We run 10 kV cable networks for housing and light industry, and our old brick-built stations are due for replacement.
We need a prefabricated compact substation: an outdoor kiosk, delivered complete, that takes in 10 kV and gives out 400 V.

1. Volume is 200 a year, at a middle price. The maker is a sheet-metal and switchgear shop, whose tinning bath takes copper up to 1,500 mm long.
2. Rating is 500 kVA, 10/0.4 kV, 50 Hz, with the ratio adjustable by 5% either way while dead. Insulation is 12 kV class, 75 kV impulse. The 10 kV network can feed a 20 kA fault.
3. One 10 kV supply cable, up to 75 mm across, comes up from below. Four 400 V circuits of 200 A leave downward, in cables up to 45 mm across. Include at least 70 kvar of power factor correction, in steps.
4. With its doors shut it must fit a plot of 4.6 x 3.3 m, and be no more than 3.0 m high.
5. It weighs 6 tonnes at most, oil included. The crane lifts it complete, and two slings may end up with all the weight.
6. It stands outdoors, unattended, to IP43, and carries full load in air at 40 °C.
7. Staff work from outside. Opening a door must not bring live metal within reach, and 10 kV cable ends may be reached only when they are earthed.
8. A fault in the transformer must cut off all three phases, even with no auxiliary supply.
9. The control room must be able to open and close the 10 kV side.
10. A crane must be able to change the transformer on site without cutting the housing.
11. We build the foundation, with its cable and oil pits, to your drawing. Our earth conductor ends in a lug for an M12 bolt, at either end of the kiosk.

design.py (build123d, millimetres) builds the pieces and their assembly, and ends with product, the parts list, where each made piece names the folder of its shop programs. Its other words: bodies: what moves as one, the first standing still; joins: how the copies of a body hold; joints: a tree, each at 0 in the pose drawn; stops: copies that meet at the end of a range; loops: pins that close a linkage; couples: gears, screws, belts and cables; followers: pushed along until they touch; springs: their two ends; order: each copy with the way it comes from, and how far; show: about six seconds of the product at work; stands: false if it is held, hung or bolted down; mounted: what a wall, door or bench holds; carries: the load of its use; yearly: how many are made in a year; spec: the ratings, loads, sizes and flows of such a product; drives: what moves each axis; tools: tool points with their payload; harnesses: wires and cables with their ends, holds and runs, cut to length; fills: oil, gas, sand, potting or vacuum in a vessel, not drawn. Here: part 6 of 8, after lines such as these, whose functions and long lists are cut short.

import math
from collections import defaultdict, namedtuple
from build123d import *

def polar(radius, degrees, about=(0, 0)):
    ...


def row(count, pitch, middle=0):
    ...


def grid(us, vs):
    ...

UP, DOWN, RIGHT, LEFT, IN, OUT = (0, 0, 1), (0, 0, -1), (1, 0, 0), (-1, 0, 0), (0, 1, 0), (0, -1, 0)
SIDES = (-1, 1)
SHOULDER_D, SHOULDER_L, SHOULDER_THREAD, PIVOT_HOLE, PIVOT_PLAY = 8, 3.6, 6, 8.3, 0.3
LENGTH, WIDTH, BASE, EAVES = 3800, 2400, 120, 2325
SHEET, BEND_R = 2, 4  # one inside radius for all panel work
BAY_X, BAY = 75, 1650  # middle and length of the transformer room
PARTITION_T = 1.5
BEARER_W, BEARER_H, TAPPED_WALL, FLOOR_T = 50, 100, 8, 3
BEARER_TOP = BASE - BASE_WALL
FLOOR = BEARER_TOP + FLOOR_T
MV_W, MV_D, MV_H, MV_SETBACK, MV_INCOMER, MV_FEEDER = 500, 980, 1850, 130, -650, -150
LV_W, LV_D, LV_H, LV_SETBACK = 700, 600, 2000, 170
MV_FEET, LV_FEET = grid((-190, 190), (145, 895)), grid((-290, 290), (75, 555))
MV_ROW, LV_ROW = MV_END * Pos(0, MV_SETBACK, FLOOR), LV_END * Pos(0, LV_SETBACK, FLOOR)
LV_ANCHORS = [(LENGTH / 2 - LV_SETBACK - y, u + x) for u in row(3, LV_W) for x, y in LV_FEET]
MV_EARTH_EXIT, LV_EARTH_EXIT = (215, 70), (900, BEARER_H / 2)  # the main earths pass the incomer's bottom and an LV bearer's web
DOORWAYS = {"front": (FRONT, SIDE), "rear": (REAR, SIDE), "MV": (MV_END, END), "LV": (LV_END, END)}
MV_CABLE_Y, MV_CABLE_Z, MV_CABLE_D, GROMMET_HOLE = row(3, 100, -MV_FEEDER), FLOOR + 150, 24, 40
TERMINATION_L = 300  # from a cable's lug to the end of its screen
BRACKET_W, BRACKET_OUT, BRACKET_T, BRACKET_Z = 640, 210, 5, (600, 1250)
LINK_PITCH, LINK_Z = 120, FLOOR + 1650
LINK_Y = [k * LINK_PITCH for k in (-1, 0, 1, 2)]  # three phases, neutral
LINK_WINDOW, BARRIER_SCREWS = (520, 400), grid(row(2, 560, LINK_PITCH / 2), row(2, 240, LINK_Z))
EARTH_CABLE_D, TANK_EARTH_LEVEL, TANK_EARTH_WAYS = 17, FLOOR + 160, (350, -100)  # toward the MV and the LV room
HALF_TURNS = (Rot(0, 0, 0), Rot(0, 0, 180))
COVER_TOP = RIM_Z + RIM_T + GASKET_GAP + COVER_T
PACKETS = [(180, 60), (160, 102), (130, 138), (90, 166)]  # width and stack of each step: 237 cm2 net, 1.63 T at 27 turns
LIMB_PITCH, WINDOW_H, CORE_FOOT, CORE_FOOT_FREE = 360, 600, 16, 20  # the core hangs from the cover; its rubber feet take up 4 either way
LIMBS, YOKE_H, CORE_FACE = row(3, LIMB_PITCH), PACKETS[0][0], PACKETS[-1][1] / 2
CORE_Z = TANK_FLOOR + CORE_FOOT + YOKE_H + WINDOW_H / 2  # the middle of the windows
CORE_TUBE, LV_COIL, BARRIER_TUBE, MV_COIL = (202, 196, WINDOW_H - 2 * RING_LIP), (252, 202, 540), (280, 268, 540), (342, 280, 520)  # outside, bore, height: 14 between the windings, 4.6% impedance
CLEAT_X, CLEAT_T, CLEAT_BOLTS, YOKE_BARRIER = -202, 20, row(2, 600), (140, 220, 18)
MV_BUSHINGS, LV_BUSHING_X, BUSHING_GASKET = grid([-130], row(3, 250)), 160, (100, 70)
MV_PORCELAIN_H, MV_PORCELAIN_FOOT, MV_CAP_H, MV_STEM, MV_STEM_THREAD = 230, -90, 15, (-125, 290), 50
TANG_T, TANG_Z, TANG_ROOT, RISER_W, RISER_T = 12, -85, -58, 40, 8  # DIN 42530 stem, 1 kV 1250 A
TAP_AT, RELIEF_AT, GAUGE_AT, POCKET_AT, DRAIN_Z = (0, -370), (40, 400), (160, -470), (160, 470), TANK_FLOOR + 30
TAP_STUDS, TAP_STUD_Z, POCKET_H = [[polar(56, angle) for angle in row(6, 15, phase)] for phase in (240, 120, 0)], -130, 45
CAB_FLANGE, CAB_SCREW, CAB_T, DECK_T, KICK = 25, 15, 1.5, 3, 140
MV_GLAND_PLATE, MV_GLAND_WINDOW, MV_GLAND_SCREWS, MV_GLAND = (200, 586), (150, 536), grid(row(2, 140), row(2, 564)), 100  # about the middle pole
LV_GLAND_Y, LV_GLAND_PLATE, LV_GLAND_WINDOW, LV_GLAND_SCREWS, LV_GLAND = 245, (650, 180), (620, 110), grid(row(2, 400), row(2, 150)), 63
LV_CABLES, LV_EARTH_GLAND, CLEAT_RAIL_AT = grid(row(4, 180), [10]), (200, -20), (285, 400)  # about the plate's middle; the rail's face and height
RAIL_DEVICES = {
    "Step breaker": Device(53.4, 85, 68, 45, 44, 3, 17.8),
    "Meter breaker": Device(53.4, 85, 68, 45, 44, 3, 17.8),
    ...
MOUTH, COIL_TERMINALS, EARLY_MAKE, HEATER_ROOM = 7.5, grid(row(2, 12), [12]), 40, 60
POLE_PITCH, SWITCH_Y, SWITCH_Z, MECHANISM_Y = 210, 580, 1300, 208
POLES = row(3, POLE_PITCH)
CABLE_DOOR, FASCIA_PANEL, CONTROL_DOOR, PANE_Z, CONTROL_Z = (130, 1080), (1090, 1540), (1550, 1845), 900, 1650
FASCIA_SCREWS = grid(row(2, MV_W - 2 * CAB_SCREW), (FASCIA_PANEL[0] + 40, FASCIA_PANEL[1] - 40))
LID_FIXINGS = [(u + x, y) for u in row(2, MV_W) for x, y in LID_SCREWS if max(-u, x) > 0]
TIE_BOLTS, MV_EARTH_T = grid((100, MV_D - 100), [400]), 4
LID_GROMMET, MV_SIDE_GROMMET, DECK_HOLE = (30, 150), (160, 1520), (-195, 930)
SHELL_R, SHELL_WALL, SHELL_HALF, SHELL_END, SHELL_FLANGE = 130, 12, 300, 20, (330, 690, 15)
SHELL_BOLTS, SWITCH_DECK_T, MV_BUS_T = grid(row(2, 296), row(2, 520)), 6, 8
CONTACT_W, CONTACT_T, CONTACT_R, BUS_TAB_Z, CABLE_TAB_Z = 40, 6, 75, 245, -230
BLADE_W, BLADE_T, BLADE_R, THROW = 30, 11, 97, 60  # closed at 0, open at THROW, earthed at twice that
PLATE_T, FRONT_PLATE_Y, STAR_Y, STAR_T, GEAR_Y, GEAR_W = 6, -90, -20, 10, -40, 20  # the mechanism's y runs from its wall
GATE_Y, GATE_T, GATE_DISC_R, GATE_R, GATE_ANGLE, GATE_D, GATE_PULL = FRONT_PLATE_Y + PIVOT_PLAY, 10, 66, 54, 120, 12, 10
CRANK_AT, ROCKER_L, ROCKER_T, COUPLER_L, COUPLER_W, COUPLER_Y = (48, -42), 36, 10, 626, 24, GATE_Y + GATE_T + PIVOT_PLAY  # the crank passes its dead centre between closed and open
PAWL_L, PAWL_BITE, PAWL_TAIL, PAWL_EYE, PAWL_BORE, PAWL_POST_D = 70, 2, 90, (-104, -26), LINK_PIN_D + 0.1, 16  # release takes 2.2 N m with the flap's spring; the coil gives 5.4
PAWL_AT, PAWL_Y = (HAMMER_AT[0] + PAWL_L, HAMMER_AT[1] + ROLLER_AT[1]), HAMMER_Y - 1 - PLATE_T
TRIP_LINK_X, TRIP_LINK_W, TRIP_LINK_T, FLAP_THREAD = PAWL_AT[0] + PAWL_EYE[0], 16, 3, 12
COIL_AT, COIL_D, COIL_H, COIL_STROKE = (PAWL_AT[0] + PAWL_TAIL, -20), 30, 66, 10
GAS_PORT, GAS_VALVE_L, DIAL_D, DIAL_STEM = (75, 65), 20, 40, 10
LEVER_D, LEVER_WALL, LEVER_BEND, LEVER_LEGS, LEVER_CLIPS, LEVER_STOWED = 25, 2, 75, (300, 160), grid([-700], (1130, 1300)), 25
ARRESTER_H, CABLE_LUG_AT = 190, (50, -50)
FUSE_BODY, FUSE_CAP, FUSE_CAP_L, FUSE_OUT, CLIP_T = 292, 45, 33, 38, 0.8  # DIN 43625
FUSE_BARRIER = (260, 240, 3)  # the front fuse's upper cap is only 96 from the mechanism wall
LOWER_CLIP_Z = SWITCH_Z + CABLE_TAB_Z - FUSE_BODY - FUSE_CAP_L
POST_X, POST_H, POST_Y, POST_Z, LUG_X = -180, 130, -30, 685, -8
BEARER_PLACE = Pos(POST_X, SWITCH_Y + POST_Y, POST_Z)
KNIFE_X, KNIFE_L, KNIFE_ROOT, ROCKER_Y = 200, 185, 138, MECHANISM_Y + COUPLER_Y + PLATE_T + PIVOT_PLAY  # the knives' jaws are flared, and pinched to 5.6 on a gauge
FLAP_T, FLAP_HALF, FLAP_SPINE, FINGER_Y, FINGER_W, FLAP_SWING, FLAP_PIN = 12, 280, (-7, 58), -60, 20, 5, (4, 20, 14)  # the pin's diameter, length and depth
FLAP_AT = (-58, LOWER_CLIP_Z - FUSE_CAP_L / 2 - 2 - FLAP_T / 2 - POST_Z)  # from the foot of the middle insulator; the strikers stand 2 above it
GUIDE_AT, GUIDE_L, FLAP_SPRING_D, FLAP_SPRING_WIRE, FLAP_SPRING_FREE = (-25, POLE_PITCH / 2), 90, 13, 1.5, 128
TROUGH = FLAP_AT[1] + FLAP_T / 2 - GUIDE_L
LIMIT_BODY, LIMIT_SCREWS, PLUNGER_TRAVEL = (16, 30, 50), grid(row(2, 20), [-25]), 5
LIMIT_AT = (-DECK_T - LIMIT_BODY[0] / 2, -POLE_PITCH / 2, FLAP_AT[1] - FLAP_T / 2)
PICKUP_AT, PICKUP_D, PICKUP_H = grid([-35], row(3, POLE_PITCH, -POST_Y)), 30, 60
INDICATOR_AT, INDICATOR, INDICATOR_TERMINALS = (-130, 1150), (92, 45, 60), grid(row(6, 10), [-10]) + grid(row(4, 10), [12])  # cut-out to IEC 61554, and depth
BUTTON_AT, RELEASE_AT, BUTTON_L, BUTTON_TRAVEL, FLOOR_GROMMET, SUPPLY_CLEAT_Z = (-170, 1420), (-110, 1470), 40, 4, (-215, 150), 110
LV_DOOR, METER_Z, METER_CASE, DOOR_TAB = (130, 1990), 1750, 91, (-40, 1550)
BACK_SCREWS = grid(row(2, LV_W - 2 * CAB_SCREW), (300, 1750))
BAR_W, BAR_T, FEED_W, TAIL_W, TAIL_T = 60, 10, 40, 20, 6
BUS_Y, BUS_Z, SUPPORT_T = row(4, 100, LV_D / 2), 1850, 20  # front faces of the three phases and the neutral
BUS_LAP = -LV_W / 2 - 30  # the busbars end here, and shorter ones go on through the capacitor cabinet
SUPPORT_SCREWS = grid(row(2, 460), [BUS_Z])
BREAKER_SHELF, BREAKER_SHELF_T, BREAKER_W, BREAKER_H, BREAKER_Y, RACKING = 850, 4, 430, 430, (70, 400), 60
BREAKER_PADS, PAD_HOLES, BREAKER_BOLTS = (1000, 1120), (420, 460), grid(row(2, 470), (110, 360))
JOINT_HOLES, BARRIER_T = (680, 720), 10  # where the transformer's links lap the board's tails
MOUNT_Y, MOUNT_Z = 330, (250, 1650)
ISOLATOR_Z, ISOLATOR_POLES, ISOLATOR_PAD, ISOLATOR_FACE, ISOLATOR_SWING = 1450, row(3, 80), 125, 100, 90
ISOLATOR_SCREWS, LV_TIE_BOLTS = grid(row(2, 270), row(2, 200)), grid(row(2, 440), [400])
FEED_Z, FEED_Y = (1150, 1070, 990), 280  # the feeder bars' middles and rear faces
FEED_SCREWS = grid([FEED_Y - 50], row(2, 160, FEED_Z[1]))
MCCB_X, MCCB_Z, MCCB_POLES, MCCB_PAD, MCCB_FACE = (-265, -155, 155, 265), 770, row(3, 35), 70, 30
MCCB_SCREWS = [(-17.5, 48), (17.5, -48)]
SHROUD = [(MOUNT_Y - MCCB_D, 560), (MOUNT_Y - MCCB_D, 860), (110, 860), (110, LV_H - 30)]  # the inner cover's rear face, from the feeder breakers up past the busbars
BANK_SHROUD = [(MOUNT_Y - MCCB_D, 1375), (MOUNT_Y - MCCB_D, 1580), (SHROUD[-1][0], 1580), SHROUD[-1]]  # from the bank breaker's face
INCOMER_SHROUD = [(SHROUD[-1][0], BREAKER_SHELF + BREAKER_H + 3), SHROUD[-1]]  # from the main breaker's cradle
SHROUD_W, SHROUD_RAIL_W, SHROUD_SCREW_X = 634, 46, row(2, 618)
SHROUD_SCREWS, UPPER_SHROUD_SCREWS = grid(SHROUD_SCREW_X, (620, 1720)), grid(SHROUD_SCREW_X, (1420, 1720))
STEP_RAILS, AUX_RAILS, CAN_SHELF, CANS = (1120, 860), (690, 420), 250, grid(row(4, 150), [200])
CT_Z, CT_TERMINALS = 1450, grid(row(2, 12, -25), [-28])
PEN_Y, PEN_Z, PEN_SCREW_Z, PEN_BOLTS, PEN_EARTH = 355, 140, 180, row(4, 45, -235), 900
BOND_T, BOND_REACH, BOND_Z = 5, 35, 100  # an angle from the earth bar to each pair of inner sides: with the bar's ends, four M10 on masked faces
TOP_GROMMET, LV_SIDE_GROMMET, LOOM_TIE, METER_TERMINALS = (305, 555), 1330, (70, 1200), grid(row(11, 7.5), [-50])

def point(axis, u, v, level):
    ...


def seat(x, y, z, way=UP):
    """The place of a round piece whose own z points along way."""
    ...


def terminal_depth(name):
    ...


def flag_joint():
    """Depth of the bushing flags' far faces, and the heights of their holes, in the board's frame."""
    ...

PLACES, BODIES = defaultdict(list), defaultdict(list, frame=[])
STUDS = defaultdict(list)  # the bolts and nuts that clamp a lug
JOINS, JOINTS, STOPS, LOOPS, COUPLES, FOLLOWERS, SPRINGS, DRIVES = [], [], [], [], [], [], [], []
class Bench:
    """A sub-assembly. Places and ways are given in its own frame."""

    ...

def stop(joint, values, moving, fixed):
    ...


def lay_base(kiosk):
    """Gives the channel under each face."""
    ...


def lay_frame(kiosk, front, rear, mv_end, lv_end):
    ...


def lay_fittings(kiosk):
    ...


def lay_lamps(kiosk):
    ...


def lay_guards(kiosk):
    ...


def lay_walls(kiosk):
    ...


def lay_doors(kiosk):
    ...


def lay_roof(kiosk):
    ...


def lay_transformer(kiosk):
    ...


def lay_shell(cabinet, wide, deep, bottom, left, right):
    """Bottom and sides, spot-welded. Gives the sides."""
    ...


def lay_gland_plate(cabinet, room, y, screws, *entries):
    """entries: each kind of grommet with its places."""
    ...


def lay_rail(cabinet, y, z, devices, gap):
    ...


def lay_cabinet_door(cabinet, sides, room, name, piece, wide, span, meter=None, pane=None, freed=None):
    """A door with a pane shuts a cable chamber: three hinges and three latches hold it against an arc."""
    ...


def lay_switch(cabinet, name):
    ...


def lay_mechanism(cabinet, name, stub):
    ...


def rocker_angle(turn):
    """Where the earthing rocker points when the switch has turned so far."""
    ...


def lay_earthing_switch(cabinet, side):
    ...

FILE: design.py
def lay_feeder_links(cabinet):
    """The coupler earths the fuses' lower ends in the same spring throw as their upper ends. The trip link lets a striker pull the pawl away."""
    lean, y, floor = 3.5, MECHANISM_Y + COUPLER_Y, FASCIA_PANEL[0]
    crank, rocker = point("Y", *polar(*CRANK_AT, (0, SWITCH_Z)), y), point("Y", *polar(ROCKER_L, rocker_angle(0), (KNIFE_X, POST_Z)), y)
    place, middle = Pos(crank) * Rot(0, math.degrees(math.asin((crank.X - rocker.X) / COUPLER_L)), 0), (0, PLATE_T / 2, 0)
    cabinet.put("Earthing coupler", place, way=(0, *polar(1, 270 - lean)), travel=220, then=[(-100, 0, 0), (0, -200, 0)], body="earthing coupler")
    cabinet.steps[-1]["turn"] = {"at": cabinet.spot(0, y + PLATE_T / 2, floor + SHEET / 2), "axis": cabinet.way(LEFT), "angle": lean}
    cabinet.screw("Link pin", seat(rocker.X, ROCKER_Y, rocker.Z, OUT), then=[(-100, 0, 0), (0, -200, 0)], body="earthing switch")
    cabinet.joint("earthing coupler", "hinge", "earthing switch", rocker + middle, IN)
    LOOPS.append({"between": ["earthing coupler", "feeder switch"], "at": cabinet.spot(*crank + middle), "axis": cabinet.way(IN)})
    upper, lower = (Vector(TRIP_LINK_X, MECHANISM_Y + PAWL_Y, z) for z in (SWITCH_Z + PAWL_AT[1] + PAWL_EYE[1], POST_Z + FLAP_AT[1]))
    middle = (0, PIVOT_PLAY + TRIP_LINK_T / 2, 0)
    cabinet.put("Trip link", Pos(upper - (0, PIVOT_PLAY + TRIP_LINK_T, 0)), way=DOWN, travel=125, then=[(0, -MV_D, 0)], body="trip link")
    for screw, eye, body in (("Shoulder screw", upper, "trip pawl"), ("Flap screw", lower, "trip flap")):
        cabinet.screw(screw, seat(*eye, OUT), travel=250, body=body)
    cabinet.joint("trip link", "hinge", "trip pawl", upper - middle, IN)
    LOOPS.append({"between": ["trip link", "trip flap"], "at": cabinet.spot(*lower - middle), "axis": cabinet.way(IN)})


def lay_trip_coil(cabinet):
    unit = cabinet.at(Pos(COIL_AT[0], MECHANISM_Y + COIL_AT[1], FASCIA_PANEL[0] + SHEET))
    case, plunger = unit.step([unit.copy("Trip coil"), unit.copy("Coil plunger", body="trip coil")], UP, 20, [(0, -MV_D, 0)])
    unit.screw("Nut M8", seat(0, 0, -SHEET, DOWN), then=[(0, -MV_D, 0)])
    unit.joint("trip coil", "slide", "frame", (0, 0, COIL_H), UP, (0, COIL_STROKE))
    stop("trip coil", (0, COIL_STROKE), plunger, case)
    FOLLOWERS.append({"joint": "trip coil", "between": [plunger, "Trip pawl-1"], "toward": 1})


def lay_fuses(cabinet):
    ys, face = [SWITCH_Y + y for y in POLES], -CONTACT_T / 2
    cabinet.put("Fuse terminal", *[Pos(0, y, POST_Z) for y in ys], way=RIGHT, travel=40)
    cabinet.screw("Bolt M10x20", *[seat(POST_X + POST_H + CONTACT_T, y + POST_Y, POST_Z, RIGHT) for y in ys], travel=130)
    out, top = [(110, 0, 0), (0, -MV_D, 0)], SWITCH_Z + CABLE_TAB_Z
    under = [out[0], (0, 0, -60), out[1]]
    clips = cabinet.put("Fuse clip", *[Pos(0, y + face, z) for y in ys for z in (top, LOWER_CLIP_Z)], way=OUT, travel=10, then=under)
    cabinet.bolt("Bolt M12x25", "Nut M12", CLIP_T + CONTACT_T, *[seat(0, y + face - CLIP_T, top, OUT) for y in ys], then=[(0, 0, -120), *out])
    cabinet.bolt("Bolt M12x25", "Nut M12", CLIP_T + CONTACT_T, *[seat(0, y + face - CLIP_T, LOWER_CLIP_Z, OUT) for y in ys], then=[(0, 0, 120), *out])
    STUDS["fuse"] = cabinet.bolt("Bolt M12x25", "Nut M12", CONTACT_T, *[seat(LUG_X, y + face, POST_Z, OUT) for y in ys], then=out)
    for k, y in reversed(list(enumerate(ys))):
        cabinet.put("MV fuse", Pos(0, y + face - FUSE_OUT, (top + LOWER_CLIP_Z) / 2), way=OUT, travel=70, then=under, clamp=clips[2 * k:2 * k + 2])
    cabinet.put("Fuse barrier", Pos(0, MECHANISM_Y + SHEET, FASCIA_PANEL[0]), way=IN, travel=10, then=[(0, 0, -FUSE_BARRIER[1]), (0, -2 * MECHANISM_Y, 0)], glue=["Mechanism wall-2"])


def lay_fuse_trip(bearer):
    """The striker of any blown fuse knocks the flap down, which trips all three poles with no supply. The limit switch reports it."""
    x, z = FLAP_AT
    case, plunger = bearer.step([bearer.copy("Limit switch", Pos(LIMIT_AT)), bearer.copy("Limit plunger", Pos(LIMIT_AT), "trip plunger")])
    bearer.screw("Cap screw M4x12", *[seat(0, LIMIT_AT[1] + u, LIMIT_AT[2] + v, RIGHT) for u, v in LIMIT_SCREWS])
    spring = bearer.put("Flap spring", Pos(*GUIDE_AT, TROUGH))
    flap = bearer.put("Trip flap", Pos(x, 0, z), then=[(50, 0, 0), (0, -MV_D, 0)], body="trip flap")
    for s in SIDES:
        bearer.put("Flap pin", seat(x, s * (FLAP_HALF - FLAP_PIN[2]), z, (0, s, 0)), way=(0, s, 0), travel=40, body="trip flap", glue=flap)
    guide = bearer.screw("Guide screw", Pos(*GUIDE_AT, TROUGH), travel=120)
    bearer.joint("trip flap", "hinge", "frame", (x, 0, z), IN, (0, FLAP_SWING))
    bearer.joint("trip plunger", "slide", "frame", LIMIT_AT, DOWN, (0, PLUNGER_TRAVEL))
    stop("trip flap", [0], *flap, *guide)
    stop("trip flap", [FLAP_SWING], *flap, "Fuse bearer-1")
    stop("trip plunger", (0, PLUNGER_TRAVEL), plunger, case)
    FOLLOWERS.append({"joint": "trip plunger", "between": [plunger, *flap], "toward": -1})
    SPRINGS.append({"copy": spring[0], "from": ["frame", bearer.spot(*GUIDE_AT, TROUGH)], "to": ["trip flap", bearer.spot(*GUIDE_AT, z - FLAP_T / 2)]})


def lay_button(cover, name, piece, at):
    button = cover.at(seat(*point("Y", *at, 0), OUT))
    body, head = button.step([button.copy(f"{piece} body"), button.copy(piece, body=name)])
    button.screw("Latch nut", seat(0, 0, -CAB_T, DOWN), travel=60)
    button.joint(name, "slide", "frame", (0, 0, 0), DOWN, (0, BUTTON_TRAVEL), holds_by=[head, body])
    stop(name, (0, BUTTON_TRAVEL), head, body)


def lay_mechanism_cover(cabinet, name):
    cover = cabinet.aside(Pos(0, -CAB_T))
    panel = cover.put("Feeder cover" if name == "feeder" else "Mechanism cover")
    cover.put("Live indicator", seat(*point("Y", *INDICATOR_AT, 0), OUT), way=OUT, snap=panel)
    lay_button(cover, f"{name} release button", "Release button", RELEASE_AT)
    if name == "feeder":
        lay_button(cover, "trip button", "Trip button", BUTTON_AT)
    cabinet.take(f"{name} cover", cover, OUT)
    cabinet.screw("Tapping screw 4.8x13", *[seat(x, -CAB_T, z, OUT) for x, z in FASCIA_SCREWS])


def lay_cable_terminals(cabinet):
    ys, out = [SWITCH_Y + y for y in POLES], [(0, 0, -60), (0, -MV_D, 0)]
    cabinet.put("Cable terminal", *[Pos(0, y, POST_Z) for y in ys], way=RIGHT, travel=80, then=out)
    cabinet.screw("Bolt M10x20", *[seat(POST_X + ARRESTER_H + CONTACT_T, y + POST_Y, POST_Z, RIGHT) for y in ys], travel=130)
    cabinet.bolt("Bar bolt M12x30", "Nut M12", 2 * CONTACT_T, *[seat(0, y - CONTACT_T / 2, SWITCH_Z + CABLE_TAB_Z, OUT) for y in ys], then=[(100, 0, 0), *out])


def lay_operating_lever(kiosk):
    places = [seat(BAY_X - BAY / 2 - PARTITION_T, y, z, LEFT) for y, z in LEVER_CLIPS]
    clips = kiosk.put("Lever clip", *places, way=LEFT)
    kiosk.screw("Tapping screw 4.8x13", *[place * Pos(0, 0, 4) for place in places], travel=80)
    lever = kiosk.aside(places[-1] * Pos(0, -LEVER_BEND - LEVER_D, LEVER_STOWED))
    lever.put("Lever socket", Pos(LEVER_LEGS[1], 0), way=RIGHT, weld=lever.put("Operating lever", snap=clips))
    kiosk.take("operating lever", lever, LEFT)


def lay_mv_cabinet(kiosk, name, u):
    cabinet, feeder = kiosk.aside(MV_ROW * Pos(u, 0)), name == "feeder"
    sides = lay_shell(cabinet, MV_W, MV_D, f"MV {name} bottom", *(("MV feeder side", "MV outer side") if feeder else ("MV outer side", "MV incomer side")))
    if not feeder:
        lay_gland_plate(cabinet, "MV", SWITCH_Y, MV_GLAND_SCREWS, ("MV cable grommet", grid([0], POLES)))
    bearer = cabinet.at(BEARER_PLACE)
    bearer.put("Fuse bearer" if feeder else "Insulator bearer", way=RIGHT, weld=sides[:1])
    if feeder:
        lay_earthing_switch(cabinet, sides[1])
    else:
        cabinet.put("Cleat bracket", Pos(SHEET - MV_W / 2, SWITCH_Y, SUPPLY_CLEAT_Z), way=RIGHT, weld=sides[:1])
    deck = cabinet.put("Switch deck", Pos(0, SWITCH_Y, SWITCH_Z - SHELL_FLANGE[2]), travel=650, weld=sides)
    wall = cabinet.put("Mechanism wall", Pos(0, MECHANISM_Y), travel=800, weld=sides)
    cabinet.put(f"MV {name} back", Pos(0, MV_D), way=IN, weld=sides)
    cabinet.put("Floor grommet", Pos(*FLOOR_GROMMET, FASCIA_PANEL[0]), way=DOWN, snap=wall)
    cabinet.put("Deck grommet", seat(*DECK_HOLE, SWITCH_Z - SHELL_FLANGE[2], DOWN), snap=deck)
    posts = [seat(POST_X, SWITCH_Y + POST_Y + y, POST_Z, RIGHT) for y in POLES]
    cabinet.put("Post insulator" if feeder else "Surge arrester", *posts, way=RIGHT, travel=30)
    cabinet.screw("Bolt M10x20", *[post * seat(0, 0, -DECK_T, DOWN) for post in posts], travel=25, then=[(0, 0, 100 if feeder else -100)])
    if feeder:
        lay_fuse_trip(bearer)
        lay_trip_coil(cabinet)
    else:
        bearer.screw("Voltage pickup", *[Pos(x, y, 45) for x, y in PICKUP_AT], then=[(50, 0, 0), (0, -MV_D, 0)])
    lay_mechanism(cabinet, name, lay_switch(cabinet, name))
    if feeder:
        lay_fuses(cabinet)
        lay_feeder_links(cabinet)
    else:
        lay_cable_terminals(cabinet)
    lay_rail(cabinet, MECHANISM_Y, CONTROL_Z, ["Control breaker", "Heater" if feeder else "Remote terminal", "Terminal strip"], HEATER_ROOM if feeder else 30)
    cabinet.screw("Gas gauge", seat(GAS_PORT[0], SWITCH_Y - SHELL_HALF - SHELL_END - GAS_VALVE_L, SWITCH_Z + GAS_PORT[1], OUT), travel=300)
    lay_mechanism_cover(cabinet, name)
    return cabinet, sides

def lay_mv_room(kiosk):
    places, line = {"incomer": MV_INCOMER, "feeder": MV_FEEDER}, kiosk.aside(MV_ROW)
    built = {name: lay_mv_cabinet(kiosk, name, u) for name, u in places.items()}
    middle, faces = (MV_INCOMER + MV_FEEDER) / 2, [SWITCH_Y + y - CONTACT_T / 2 for y in POLES]
    line.take("MV incomer", built["incomer"][0])
    line.put("MV busbar", *[Pos(middle, y, SWITCH_Z + BUS_TAB_Z) for y in faces], way=RIGHT, travel=400)
    line.take("MV feeder", built["feeder"][0], RIGHT, 400)
    line.bolt("Bar bolt M12x35", "Nut M12", CONTACT_T + MV_BUS_T, *[seat(u, y - MV_BUS_T, SWITCH_Z + BUS_TAB_Z, OUT) for u, y in grid(places.values(), faces)])
    line.put("MV earth bar", Pos(middle - SHEET, 0), way=LEFT, travel=40, then=[(0, -MV_D, 0)])
    for name, piece, s, x in (("feeder", "Bolt M12x45", 1, SHEET), ("incomer", "Nut M12", -1, SHEET + MV_EARTH_T)):
        STUDS[f"{name} earth"] = line.screw(piece, *[seat(middle + s * x, y, z, (s, 0, 0)) for y, z in TIE_BOLTS], travel=100)
    line.put("Twin grommet", seat(middle - SHEET, *MV_SIDE_GROMMET, RIGHT), way=LEFT, travel=50, snap=["MV feeder side-1"])
    lid = line.put("MV lid", Pos(middle, 0, MV_H))
    line.put("Grommet", *[Pos(u, 0) * seat(*LID_GROMMET, MV_H + CAB_T, DOWN) for u in places.values()], snap=lid)
    line.screw("Tapping screw 4.8x13", *[Pos(middle + x, y, MV_H + CAB_T) for x, y in LID_FIXINGS])
    kiosk.put("Grommet", *[seat(BAY_X - BAY / 2, y, MV_CABLE_Z, LEFT) for y in MV_CABLE_Y], way=RIGHT, snap=["MV partition-1"])
    kiosk.put("Earth grommet", seat(BAY_X - BAY / 2, TANK_EARTH_WAYS[0], TANK_EARTH_LEVEL, LEFT), way=RIGHT, snap=["MV partition-1"])
    line.put("Grommet", Pos(MV_INCOMER, 0) * Pos(*MV_EARTH_EXIT), way=DOWN, snap=["MV incomer bottom-1"])
    kiosk.take("MV switchgear", line, UP, EAVES)
    lay_operating_lever(kiosk)
    for name, u in places.items():
        cabinet, sides = kiosk.at(MV_ROW * Pos(u, 0)), built[name][1]
        STUDS[f"MV {name} feet"] = cabinet.screw("Bolt M8x16", *[Pos(x, y, CAB_T) for x, y in MV_FEET if name == "feeder" or x < 0], travel=200, then=[(0, -MV_D - MV_SETBACK, 0)])  # the tie bolts hold the incomer's inner side
        lay_cabinet_door(cabinet, sides, "MV", f"{name} cable", "Cable door", MV_W, CABLE_DOOR, pane=PANE_Z, freed={f"{name} gate": GATE_PULL, f"{name} switch": 2 * THROW})
        lay_cabinet_door(cabinet, sides, "MV", f"{name} control", "Control door", MV_W, CONTROL_DOOR)


MAIN_BREAKER = "withdrawable air circuit breaker 3-pole 1000 A 50 kA with cradle and racking screw"
ISOLATOR = "enclosed load-break switch-disconnector 3-pole 1000 A 400 V AC-23, quick-make and quick-break, with rotary handle"
COVERS = {"feeder": ("Inner cover", SHROUD, SHROUD_SCREWS), "capacitor": ("Capacitor cover", BANK_SHROUD, UPPER_SHROUD_SCREWS), "incomer": ("Incomer cover", INCOMER_SHROUD, UPPER_SHROUD_SCREWS)}


def cover_seats(name):
    """Where an inner cover's screws pass its rear face."""
    _, path, screws = COVERS[name]
    return [(x, path[-(z > path[1][1])][0], z) for x, z in screws]


def lay_moulded_breakers(cabinet, piece, xs, z):
    places = [seat(x, MOUNT_Y, z, OUT) for x in xs]
    cabinet.put(piece, *places, way=OUT, travel=400)
    cabinet.screw("Tapping screw 4.8x32", *[place * Pos(x, y, 20) for place in places for x, y in MCCB_SCREWS], travel=400)


def lay_incomer(cabinet):
    cradle, breaker = cabinet.step([cabinet.copy("Breaker cradle", Pos(0, 0, BREAKER_SHELF)), cabinet.copy("Main breaker", Pos(0, 0, BREAKER_SHELF), "main breaker")], OUT, LV_D)
    cabinet.screw("Bolt M10x20", *[seat(x, y, BREAKER_SHELF - BREAKER_SHELF_T, DOWN) for x, y in BREAKER_BOLTS])
    cabinet.joint("main breaker", "slide", "frame", (0, 200, BREAKER_SHELF + BREAKER_H / 2), OUT, (0, RACKING), holds_by=[breaker, cradle])
    stop("main breaker", (0, RACKING), breaker, cradle)
    cabinet.put("Phase tail", *[Pos(x, 0) for x in LINK_Y[:3]], way=IN, travel=300)
    STUDS["tail"] = cabinet.screw("Bar bolt M12x30", *[Pos(x, y, BREAKER_PADS[0] + BAR_T) for x, y in grid(LINK_Y[:3], PAD_HOLES)], then=[(LINK_PITCH / 2, 0, 0)])
    for phase, x, y in zip("ABC", LINK_Y, BUS_Y):
        group = cabinet.aside(Pos(x, 0))
        group.put(f"Riser {phase}")
        group.put("Current transformer", Pos(0, y + 1.5 * BAR_T, CT_Z), travel=500)
        group.screw("Set screw M5x40", seat(0, y + BAR_T - 40, CT_Z + 15, OUT), travel=50)
        cabinet.take(f"riser {phase}", group, UP, 20, [(0, 0, 150), (0, -LV_D, 0)])
    cabinet.screw("Bar bolt M12x30", *[Pos(x, y, BREAKER_PADS[1] + BAR_T) for x, y in grid(LINK_Y[:3], PAD_HOLES)], then=[(LINK_PITCH / 2, 0, 0)])
    lay_rail(cabinet, MOUNT_Y, AUX_RAILS[0], ["Meter breaker", "Auxiliary fuses", "Surge protector"], 40)
    lay_rail(cabinet, MOUNT_Y, AUX_RAILS[1], ["Control breaker", "Power supply", "Backup battery", "Fan relay", "Terminal strip"], 10)


def lay_feeders(cabinet):
    lay_moulded_breakers(cabinet, "Moulded breaker", MCCB_X, MCCB_Z)
    pan = cabinet.aside()
    for phase, pole, z in reversed(list(zip("ABC", MCCB_POLES, FEED_Z))):  # each bar is brazed up with its links before it is plated
        comb = pan.aside()
        comb.put(f"Breaker link {phase}", *[Pos(u + pole, 0) for u in MCCB_X], way=OUT, solder=comb.put("Feeder bar", Pos(0, FEED_Y, z)))
        pan.take(f"feeder comb {phase}", comb, OUT)
    for s in SIDES:
        pan.put("Feeder support", Pos(s * (LV_W / 2 - SHEET - SUPPORT_T / 2), 0), way=(s, 0, 0))
    cabinet.take("feeder bars", pan, UP, 1400)
    cabinet.screw("Bar bolt M8x20", *[seat(u + pole, MOUNT_Y - MCCB_FACE - TAIL_T, MCCB_Z + MCCB_PAD, OUT) for u, pole in grid(MCCB_X, MCCB_POLES)], travel=100)
    spindle = Pos(0, SHROUD[-1][0], ISOLATOR_Z)
    base, handle = cabinet.step([cabinet.copy("Isolator base", Pos(0, MOUNT_Y, ISOLATOR_Z)), cabinet.copy("Isolator handle", spindle, "isolator")], OUT, 400)
    cabinet.screw("Tapping screw 5.5x16", *[seat(x, MOUNT_Y - 6, ISOLATOR_Z + z, OUT) for x, z in ISOLATOR_SCREWS])
    cabinet.joint("isolator", "hinge", "frame", tuple(spindle.position), OUT, (0, ISOLATOR_SWING), holds_by=[handle, base])
    stop("isolator", (0, ISOLATOR_SWING), handle, base)
    for phase, x, z in zip("ABC", ISOLATOR_POLES, FEED_Z):
        cabinet.put(f"Feeder dropper {phase}", Pos(x, 0), way=OUT)
        cabinet.put(f"Isolator link {phase}", Pos(x, 0), way=OUT)
        cabinet.bolt("Bar bolt M12x40", "Nut M12", 2 * BAR_T, seat(x, FEED_Y - 2 * BAR_T, z, OUT), then=[(0, 0, FEED_Z[-1] - 60 - z), (0, -LV_D, 0)])
        cabinet.screw("Bar bolt M12x30", *[seat(x, MOUNT_Y - ISOLATOR_FACE - BAR_T, ISOLATOR_Z + s * ISOLATOR_PAD, OUT) for s in SIDES])


def lay_capacitors(cabinet):
    lay_moulded_breakers(cabinet, "Bank breaker", [0], ISOLATOR_Z)
    for phase, x in zip("ABC", MCCB_POLES):
        cabinet.put(f"Capacitor dropper {phase}", Pos(x, 0), way=OUT)
    cabinet.screw("Bar bolt M8x20", *[seat(x, MOUNT_Y - MCCB_FACE - TAIL_T, ISOLATOR_Z + MCCB_PAD, OUT) for x in MCCB_POLES], travel=100)
    for z, device in zip(STEP_RAILS, ("Step breaker", "Contactor")):
        lay_rail(cabinet, MOUNT_Y, z, [device] * len(CANS), 25)
    cabinet.put("Capacitor", *[Pos(x, y, CAN_SHELF) for x, y in CANS], travel=30)
    cabinet.screw("Nut M12", *[seat(x, y, CAN_SHELF - DECK_T, DOWN) for x, y in CANS])


def lay_lv_cabinet(board, name, u, fit):
    cabinet = board.aside(Pos(u, 0))
    sides = lay_shell(cabinet, LV_W, LV_D, "LV feeder bottom" if name == "feeder" else "LV bottom", *["LV outer side" if s * u > 0 else "LV inner side" for s in SIDES])
    if name == "feeder":
        lay_gland_plate(cabinet, "LV", LV_GLAND_Y, LV_GLAND_SCREWS, ("LV cable grommet", LV_CABLES), ("Gland grommet", [LV_EARTH_GLAND]))
        cabinet.put("Cleat rail", Pos(0, *CLEAT_RAIL_AT), travel=LV_H, weld=sides)
    cabinet.put(f"{name.capitalize()} plate", Pos(0, MOUNT_Y), travel=LV_H, weld=sides)
    if u:
        cabinet.put("LV back", Pos(0, LV_D), way=IN, weld=sides)
    if name == "feeder":
        for s, side in zip(SIDES, sides):
            cabinet.put("Cover rail", Pos(s * (LV_W / 2 - SHEET - SHROUD_RAIL_W / 2), 0), travel=LV_H, weld=[side])
    else:
        cabinet.put(*(("Breaker shelf", Pos(0, 0, BREAKER_SHELF)) if name == "incomer" else ("Capacitor shelf", Pos(0, 0, CAN_SHELF))), travel=LV_H, weld=sides)
        for x, y, z in cover_seats(name):
            cabinet.put("Cover bracket", Pos(0, y, z) * Rot(0, 180 * (x > 0), 0) * Pos(SHEET - LV_W / 2, 0), way=LEFT if x > 0 else RIGHT, weld=[sides[x > 0]])
    fit(cabinet)
    cabinet.put("Busbar support", *[Pos(s * (LV_W / 2 - SHEET - SUPPORT_T / 2), LV_D / 2) for s in SIDES if s * u >= 0], travel=300)
    cabinet.put("LV top" if u else "LV incomer top", Pos(0, 0, LV_H), weld=sides)
    return cabinet, sides


def lay_lv_ties(board):
    """The row is lifted as one: bolts tie its cabinets below, and the supports' screws, driven through both sides, above."""
    for s in SIDES:
        for y, z in LV_TIE_BOLTS:
            for piece, way in (("Bolt M8x16", -s), ("Nut M8", s)):
                board.screw(piece, seat(s * LV_W / 2 + way * SHEET, LV_D / 2 + y, z, (way, 0, 0)), travel=45, then=[(0, 0, MOUNT_Z[0] - 50 - z), (0, -LV_D, 0)])
        x, out = s * (LV_W / 2 - SHEET - SUPPORT_T), [(0, 0, -100), (0, -LV_D, 0)]
        for u, travel in ((0, 40), (s * LV_W, 70)):
            board.screw("Tapping screw 5.5x32", *[seat(u + x, LV_D / 2 + y, z, (-s, 0, 0)) for y, z in SUPPORT_SCREWS], travel=travel, then=out)
        board.screw("Tapping screw 5.5x32", *[seat(LV_W + x, y, z, (-s, 0, 0)) for y, z in FEED_SCREWS], travel=70, then=out[1:])


def lay_lv_bonds(board):
    """The earth bar is bolted to both sides of each cabinet, on faces that are masked from the paint and greased."""
    for turn, s in zip(HALF_TURNS, SIDES):
        half, x, out = board.at(Pos(0, PEN_Y) * turn), LV_W / 2 + SHEET, [(0, s * (PEN_Y - 60), 0), (0, 0, KICK), (0, s * LV_D, 0)]
        half.bolt("Bolt M10x25", "Nut M10", SHEET + BAR_T, seat(1.5 * LV_W, 0, PEN_SCREW_Z, RIGHT))
        half.put("Earth angle", Pos(x, 0), way=RIGHT, travel=40, then=out)
        half.screw("Bolt M10x25", seat(x - 2 * SHEET, 0, BOND_Z, LEFT), travel=70, then=out)
        half.screw("Nut M10", seat(x + BOND_T, 0, BOND_Z, RIGHT), travel=40, then=out)
        half.bolt("Bar bolt M10x35", "Nut M10", BAR_T + BOND_T, Pos(x + BOND_REACH, 0, PEN_Z + BAR_T), then=[(20, 0, 0), *out])


def lay_lv_room(kiosk):
    board, places = kiosk.aside(LV_ROW), {"incomer": 0, "feeder": LV_W, "capacitor": -LV_W}
    built = {name: lay_lv_cabinet(board, name, u, fit) for (name, u), fit in zip(places.items(), (lay_incomer, lay_feeders, lay_capacitors))}
    board.take("LV incomer", built["incomer"][0])
    board.put("Grommet", seat(*TOP_GROMMET, LV_H, DOWN), snap=["LV incomer top-1"])
    board.put("Earth bar", Pos(0, PEN_Y), way=RIGHT, travel=1500)
    board.put("Neutral link", Pos(LINK_Y[3], 0), way=IN, travel=300)
    board.bolt("Bar bolt M10x35", "Nut M10", 2 * BAR_T, Pos(LINK_Y[3], PEN_Y, PEN_Z + 2 * BAR_T))
    board.put("LV busbar", *[Pos(0, y, BUS_Z) for y in BUS_Y], way=RIGHT, travel=1500)
    board.put("Capacitor busbar", *[Pos(0, y, BUS_Z) for y in BUS_Y[:3]], way=LEFT)
    board.bolt("Bar bolt M12x40", "Nut M12", 2 * BAR_T, *[seat(BUS_LAP, y, BUS_Z, OUT) for y in BUS_Y[:3]], then=[(0, 0, 60)])
    board.put("Neutral tail", Pos(LINK_Y[3], 0), way=IN, travel=200)
    board.take("LV feeders", built["feeder"][0], RIGHT, 800)
    board.take("LV capacitors", built["capacitor"][0], LEFT, 800)
    lay_lv_ties(board)
    lay_lv_bonds(board)
    STUDS["earth bar"] = board.screw("Bolt M10x20", *[Pos(x, PEN_Y, PEN_Z + BAR_T) for x in (*PEN_BOLTS, TANK_EARTH_WAYS[1], PEN_EARTH)])
    for s, beside in zip(SIDES, (built["capacitor"][1][1:], built["feeder"][1][:1])):
        board.put("Twin grommet", seat(s * (LV_W / 2 - SHEET), LV_D / 2, LV_SIDE_GROMMET, (s, 0, 0)), way=(-s, 0, 0), travel=50, snap=beside)
    over = [(0, 0, 60)]
    board.bolt("Bar bolt M12x50", "Nut M12", 3 * BAR_T, seat(LINK_Y[3], BUS_Y[3] - BAR_T, BUS_Z, OUT), then=over)
    board.bolt("Bar bolt M12x40", "Nut M12", 2 * BAR_T, *[seat(x, y, BUS_Z, OUT) for xs in (LINK_Y[:3], [LV_W + x for x in ISOLATOR_POLES]) for x, y in zip(xs, BUS_Y)], then=over)
    board.bolt("Bar bolt M8x30", "Nut M8", BAR_T + TAIL_T, *[seat(x - LV_W, y + BAR_T + TAIL_T, BUS_Z, IN) for x, y in zip(MCCB_POLES, BUS_Y)], then=over)
    board.put("LV incomer back", Pos(0, LV_D), way=IN, travel=200)
    board.screw("Tapping screw 4.8x13", *[seat(x, LV_D + CAB_T, z, IN) for x, z in BACK_SCREWS])
    wall, room, (y, z) = BAY_X + BAY / 2, kiosk.at(LV_ROW), LV_EARTH_EXIT
    board.put("Grommet", seat(TANK_EARTH_WAYS[1], LV_D + CAB_T, TANK_EARTH_LEVEL - FLOOR, OUT), way=IN, snap=["LV incomer back-1"])
    kiosk.put("Earth grommet", seat(wall, TANK_EARTH_WAYS[1], TANK_EARTH_LEVEL, RIGHT), way=LEFT, snap=["LV partition-1"])
    kiosk.put("Bearer grommet", seat(max(LV_ANCHORS)[0] - BEARER_W / 2, y, BEARER_TOP - BEARER_H + z, RIGHT), way=LEFT, snap=["LV bearer-2"])
    kiosk.take("LV board", board, UP, EAVES)
    flag, heights = flag_joint()
    room.put("Transformer link", *[Pos(x, 0) for x in LINK_Y], way=IN, travel=185)
    room.bolt("Bar bolt M12x40", "Nut M12", 2 * BAR_T, *[Pos(x, y, LINK_Z - FLOOR + BAR_T / 2) for x, y in grid(LINK_Y, JOINT_HOLES)], then=[(LINK_PITCH / 2, 0, 0)])
    room.bolt("Bar bolt M12x45", "Nut M12", BAR_T + TANG_T, *[seat(x, flag + BAR_T, z, IN) for x, z in grid(LINK_Y, heights)], then=[(LINK_PITCH / 2, 0, 0)])
    for angle, way in ((0, UP), (180, DOWN)):
        kiosk.put("Link barrier", Pos(wall, LINK_PITCH / 2, LINK_Z) * Rot(angle, 0, 0), way=way, travel=30, then=[(-100, 0, 0), (0, -700, 0), (0, 0, 1000)])
    kiosk.screw("Tapping screw 4.8x19", *[seat(wall - BARRIER_T, y, z, LEFT) for y, z in BARRIER_SCREWS], travel=60)
    for (name, u), meter in zip(places.items(), ("Panel meter", "Voltmeter", "Step controller")):
        cabinet = room.at(Pos(u, 0))
        for x, y in LV_FEET * bool(u):  # the outer cabinets hold the row down; in over the kick plate and under the earth bar
            STUDS[f"LV {name} feet"] += cabinet.screw("Bolt M8x16", Pos(x, y, CAB_T), travel=50, then=[(0, 60 - y, 0), (0, 0, KICK), (0, -LV_D, 0)])
        cabinet.put(COVERS[name][0], way=OUT, travel=300)
        cabinet.screw("Tapping screw 4.8x13", *[seat(x, y - CAB_T, z, OUT) for x, y, z in cover_seats(name)], travel=300)
        lay_cabinet_door(cabinet, built[name][1], "LV", f"LV {name}", "LV incomer door" if name == "incomer" else "LV cabinet door", LV_W, LV_DOOR, meter)


KIOSK = Bench()
lay_frame(KIOSK, *lay_base(KIOSK))
lay_fittings(KIOSK)
lay_walls(KIOSK)
lay_transformer(KIOSK)
lay_mv_room(KIOSK)
lay_lv_room(KIOSK)
lay_doors(KIOSK)
lay_guards(KIOSK)
lay_lamps(KIOSK)
lay_roof(KIOSK)


# Wiring
# 10 kV 29 A: supply cable - incomer switch - busbar - feeder switch - fuses 50 A - MV cables - bushings - delta leads - windings - tap leads - tap changer.
#   The MV cables' screens are earthed in the feeder cabinet.
# 400 V 722 A: windings - bushings - links - main breaker - busbar - isolator and feeder breakers. The neutral is earthed by its link to the earth bar.
# Earth, 120 mm2 of copper throughout (167 A/mm2 at 20 kA): MV terminal - MV earth bar and both switches - tank - LV earth bar - LV terminal.
# 400 V 114 A: busbar - bank breaker 160 A - Capacitor feed 16 mm2 - step breakers C40 - Step feed 10 mm2 - contactors - Capacitor leads - capacitors.
# 400 V, ahead of the main breaker: Auxiliary feed, each wire in its own sleeve - fuses 25 A - Auxiliary loom - surge protector, meter breaker C6 and control breaker C6.
#   Meter breaker and current transformers - Meter loom - three meters; the step controller's outputs - Meter loom - contactor coils.
# 230 V 1.5 A: control breaker - Auxiliary loom - power supply, fan relay and terminal strip.
#   Fan relay - Service cables - both fans; oil Pt100 - Service cables - fan relay; strip - Service cables - Heater loom - breaker C6 - heater.
# 24 V 5 A: power supply - battery - strip - Service cables - Control loom - breaker C6 - Terminal supply - remote terminal and strip.
#   Remote terminal - Control loom - both switch motors and their position switches; - Service cables - three lamps and four door sensors.
#   Remote terminal - Control loom - fuse limit switch; - strip - Service cables - the main breaker's auxiliary contact and shunt trip.
#   Strip - Control loom - trip button - trip coil, which the fan relay's trip contact feeds too. An open door lights its room and is reported.
#   Strip - Control loom - each live indicator's blocking contact - release button - its gate lock's magnet: a live cable can't be earthed.
#   The magnet draws only while the button is held. With the station dead and the battery flat, the lock's emergency key frees the bolt.
# Sensing: the incomer's pickups and the taps of the feeder's post insulators - Indicator leads - live indicators.

HARNESSES = []
PHASES = {"L1": "yellow", "L2": "green", "L3": "red"}
EARTH = "green-yellow"
BREAKER_NETS = {"common": "black", "is closed": "grey", "trip": "brown"}
CUT_LENGTHS = {  # of the runs that are neither dressed nor taut, in the order of the paths
    **{f"Delta lead {phase}": [450] for phase in "ABC"},
    "Core earth": [150],
    "MV cable L1": [300, 830, 460, 755, 725, 540],
    "MV cable L2": [300, 605, 460, 695, 725, 595],
    "MV cable L3": [300, 405, 460, 725, 510],
    "Switch earth 2": [355],
    "Earthing braid": [75, 635],
    "MV main earth": [855, 465],
    "LV main earth": [225, 168, 390],
    "MV tank earth": [1265, 370],
    "LV tank earth": [925, 480],
    **{f"Braid of {name} {hand} door": [325] for name in DOORWAYS for hand in ("left", "right")},
    **{f"Braid of {name} {kind} door": [200] for name in ("incomer", "feeder") for kind in ("cable", "control")},
    "Capacitor feed 1": [73, 160, 115, 130, 190],
    "Capacitor feed 2": [73, 175, 125, 125, 175],
    "Capacitor feed 3": [74, 190, 135, 120, 160],
    "Step feed 1": [165],
    "Capacitor leads 1": [340],
    "Step feed 2": [160],
    "Capacitor leads 2": [320],
    "Step feed 3": [160],
    "Capacitor leads 3": [320],
    "Step feed 4": [165],
    "Capacitor leads 4": [340],
    "Auxiliary feed 1": [260, 155],
    "Auxiliary feed 2": [275, 155],
    "Auxiliary feed 3": [330, 155],
    "Auxiliary loom": [225, 245, 105, 105, 55, 100, 170, 125, 120, 110, 105, 50, 90, 95, 75, 120, 120, 120, 125, 135],
    "Charger leads": [115],
    "Meter loom": [
        375, 155, 240, 115, 275, 155, 220, 115, 370, 155, 240, 115, 215, 200, 195, 360, 210, 320, 420, 125, 125, 195, 225, 310, 650, 730,
        185, 85, 85, 85, 105, 105, 105, 105, 365, 390,
    ],
    "Control loom": [105, 125, 115, 110, 135, 260, 255, 240, 260, 220, 455, 255, 240, 260, 220, 140, 165, 255, 130, 205, 185],
    "Terminal supply": [60, 110, 100, 120],
    "Heater loom": [265],
    "Heater leads": [140],
    "Indicator leads 1": [145, 150, 305, 105, 105, 105],
    "Indicator leads 2": [270, 150, 305, 80, 80, 80],
    "Service cables": [
        275, 310, 545, 665, 325, 795, 140, 165, 485, 500, 630, 210, 590, 210, 370, 375, 320, 270, 275, 375, 415, 380, 335, 300, 305, 210,
        275, 300, 305, 210, 1230, 290,
    ],
}


def on(copy):
    """The frame of a copy."""
    piece, number = copy.rsplit("-", 1)
    return Bench(PLACES[piece][int(number) - 1])


def pins(copy, by, out, spots, ways=None):
    """Single ends at spots in the copy's frame, numbered from 1; ways: those that are used."""
    unit, used = on(copy), {way: spots[way - 1] for way in ways or range(1, len(spots) + 1)}
    middle = sum(map(Vector, used.values()), Vector()) / len(used)
    return {"on": copy, "by": by, "at": unit.spot(*middle), "out": unit.way(out), "pins": {str(way): unit.spot(*spot) for way, spot in used.items()}}


def terminals(copy, s, *ways):
    """The upper (s = 1) or lower terminals of a device on a rail."""
    name = copy.rsplit("-", 1)[0]
    device = RAIL_DEVICES[name]
    return pins(copy, "ferrule", (0, s, 0), [(x, s * device.high / 2, terminal_depth(name)) for x in row(device.ways, device.pitch)], ways)


def lead(copy, at, out, by="lead"):
    return {"on": copy, "by": by, "at": on(copy).spot(*at), "out": on(copy).way(out)}


def spade(tab):
    return lead(tab, (-14, 5.4, 0), LEFT, "spade 6.3")


def lug(stud, d, out):
    """Under a bolt's head or a nut."""
    at = Vector(on(stud).spot(0, 0, 0)) + Vector(out) * (d / 4 if stud.startswith("Nut") else 0)
    return {"on": stud, "by": f"ring M{d}", "at": list(at), "out": list(out), "row": on(stud).way(UP)}


def taut(start, end):
    """The length of a long, straight stretch between two holds."""
    if isinstance(start, dict) and isinstance(end, dict):
        span = Vector(end["at"]) - Vector(start["at"])
        if span.length > 150 and all(span.cross(Vector(hold["along"])).length < 10 for hold in (start, end)):
            return math.ceil(1.003 * span.length)
    return None


def harness(name, after, ends, *paths, wires=(), cables=(), dressed=False, **how):
    """A path lists ends by their names, holds, and points on the way; dressed wires are bent by hand at the points."""
    holds, runs, lengths = [], [], iter(CUT_LENGTHS.get(name, ()))

    def label(station):
        if isinstance(station, dict) and station not in holds:
            holds.append(station)
        return station if isinstance(station, str) else f"h{holds.index(station) + 1}"

    for path in paths:
        stations = [k for k, item in enumerate(path) if not isinstance(item, list)]
        for a, b in zip(stations, stations[1:]):
            bent = dressed and b > a + 1
            runs.append({"via": [label(path[a]), 0 if bent else taut(path[a], path[b]) or next(lengths, 0), *path[a + 1:b], label(path[b])], "dressed": bent, **how})
    HARNESSES.append({"name": name, "after": after, "ends": ends, "holds": {label(hold): hold for hold in holds}, "runs": runs, "wires": [list(wire) for wire in wires], "cables": list(cables)})


def jumper(name, after, start, end, wires, *way, **how):
    """Wires between two ends: net, pin, pin, size and colour, amps."""
    harness(name, after, {"a": start, "b": end}, ["a", *way, "b"], wires=[(net, f"a.{a}", f"b.{b}", *more) for net, a, b, *more in wires], **how)


def three_phase(net, size, amps):
    return [(f"{net} {phase}", k, k, f"{size} mm2 {colour}", amps) for k, (phase, colour) in enumerate(PHASES.items(), 1)]


def chain(net, size, amps, *stations):
    return [(net, a, b, size, amps) for a, b in zip(stations, stations[1:])]


def cable(kind, d, start, end, amps, *cores):
    return {"kind": kind, "d": d, "from": start, "to": end, "cores": [[net, str(a), str(b), colour, amps * (net != "PE")] for net, a, b, colour in cores]}


def trunk(room, plate, y, z, ends, *names, s=1):
    """Along a plate toward +x (s = 1) or -x, with a mount ahead of the branch to each end. Gives the paths, the trunk first."""
    xs = [(room.frame.inverse() * Pos(*ends[name]["at"])).position.X for name in names]
    mounts = [room.hold(plate, (x - 45 * s, y, z), RIGHT) for x in xs]
    return [mounts, *[[mount, name] for mount, name in zip(mounts, names)]]


def wire_windings(core):
    """The conduits are crepe-paper tubes; the cleat and the yoke's barrier keep them 20 or more from earthed metal."""
    edge, top, last, (_, tap_y) = CLEAT_X - 11, WINDOW_H / 2 + BASE + CLEAT_T, "Yoke bolt-4", TAP_AT
    over, level = WINDOW_H / 2 + YOKE_H + YOKE_BARRIER[2] + 12, COVER_TOP + MV_STEM[0] + 12 - CORE_Z

    def along_cleat(x, z, *ys):
        return [core.hold("Lead cleat-1", (x, y, top + z), IN, "tape") for y in ys]

    ways = (
        core.spots((-100, tap_y - 45, over)),
        core.spots((-100, -30, over), (-100, tap_y + 120, over)),
        [core.spot(-148, 280, over), *along_cleat(-148, 11, 130, -90, -300), *core.spots((-148, tap_y - 80, top + 30), (-85, tap_y - 80, over), (52, tap_y - 80, over), (52, tap_y, over))],
    )
    for k, (phase, y) in enumerate(zip("ABC", LIMBS)):
        coil, middle = f"MV winding-{k + 1}", MV_COIL[2] / 2
        taps = pins(coil, "solder", LEFT, [(*polar(MV_COIL[0] / 2, angle), middle + 60) for angle in row(6, 1.8, 180)])
        studs = pins("Tap changer-1", "solder", tuple(Vector(((-1, 0, -1), (-1, 1, -1), DOWN)[k]).normalized()), [(*at, TAP_STUD_Z) for at in TAP_STUDS[k]])
        rise = [core.spot(edge - 5, y, 60), core.hold("Lead cleat-1", (edge, y, top - CLEAT_T / 2), UP, "tape"), core.spot(edge, y, over)]
        wires = [(f"tap {phase}{n}", n, n, "4 mm2 brown", 16.7 * (n in (3, 4))) for n in range(1, 7)]
        jumper(f"Tap leads {phase}", last, taps, studs, wires, *rise, *ways[k], cover="brown conduit 17", dressed=True)
        for name, s, pole in (("Line", 1, k), ("Delta", -1, (k - 1) % 3)):
            v, z, angle, stem, (stem_x, stem_y) = y + 130 * s, s * (middle - 20), 180 - 35 * s, f"MV stem-{pole + 1}", MV_BUSHINGS[pole]
            start = lead(coil, (*polar(MV_COIL[0] / 2, angle), middle + z), (*polar(1, angle), 0), "solder")
            way = [core.spot(edge + 5, v, z), core.hold("Lead cleat-1", (edge + 5, v, top - CLEAT_T / 2), UP, "tape"), core.spot(edge + 5, v, top + 45)]
            if s > 0:
                end, way = lead(stem, (-6, 0, MV_STEM[0] + 12), LEFT, "solder"), [*way, core.spot(edge, stem_y, level)]
            else:
                way.insert(1, on(coil).hold(coil, (*polar(MV_COIL[0] / 2 + 6, angle), middle), UP, "tape"))
                way += along_cleat(CLEAT_X + 22, 6, -380, -150, 80) * (k == 0) + [core.spot(stem_x, stem_y, level - 70)]
                end = lead(stem, (0, 0, MV_STEM[0]), DOWN, "solder")
            jumper(f"{name} lead {phase}", last, start, end, [(f"MV L{pole + 1}", 1, 1, "6 mm2 brown", 16.7)], *way, cover="brown conduit 6", dressed=True)
    strip = lead("Core yoke-2", (PACKETS[1][1] / 2 - 10, CLEAT_BOLTS[1] - 100, WINDOW_H / 2 + PACKETS[1][0]), UP, "weld")
    jumper("Core earth", last, strip, lug(*STUDS["core earth"], 6, OUT), [("PE", 1, 1, f"6 mm2 {EARTH}")])


def wire_mv_cables(kiosk):
    wall = BAY_X - BAY / 2
    x, head = wall + BRACKET_OUT + MV_CABLE_D / 2, on(STUDS["bushing"][0]).spot(0, 0, 0)[2]
    for k, (phase, y, (_, stem_y)) in enumerate(zip(PHASES, MV_CABLE_Y, MV_BUSHINGS)):
        ends = {"fuse": lug(STUDS["fuse"][k], 12, DOWN), "bushing": lug(STUDS["bushing"][k], 12, LEFT)}
        foot, tail = STUDS["MV feeder feet"][(0, 1, 3)[k]], list(Vector(ends["fuse"]["at"]) - (0, 0, TERMINATION_L))
        ends.update(screen={"by": "splice", "at": tail, "along": UP}, earth={**lug(foot, 8, LEFT if k else RIGHT), "after": foot})
        grommet = {"by": f"Grommet-{3 + k}", "at": [wall - 3, y, MV_CABLE_Z], "along": RIGHT}
        ties = [kiosk.tie(f"Cable bracket-{n}", (x, v, z), UP) for n, v, z in zip((1, 2), (y, stem_y), BRACKET_Z)]
        path = ["fuse", "screen", [tail[0] + 60, (tail[1] + y) / 2, MV_CABLE_Z + 60], [wall - 60, y, MV_CABLE_Z], grommet, *ties, [x + 80, stem_y, head - 60], "bushing"]
        core = cable("1x35 flexible screened EPR cable 8.7/15 kV, bend radius 6 D", MV_CABLE_D, "fuse", "bushing", 29, (f"MV {phase}", 1, 1, "black"))
        harness(f"MV cable {phase}", "@MV switchgear", ends, path, ["screen", "earth"], cables=[core], wires=[("PE", "screen.1", "earth.1", f"16 mm2 {EARTH} flex")])
        first, *_, last = HARNESSES[-1]["runs"][:-1]
        first["cover"] = last["cover"] = "red shrink"  # heat-shrink terminations with stress control
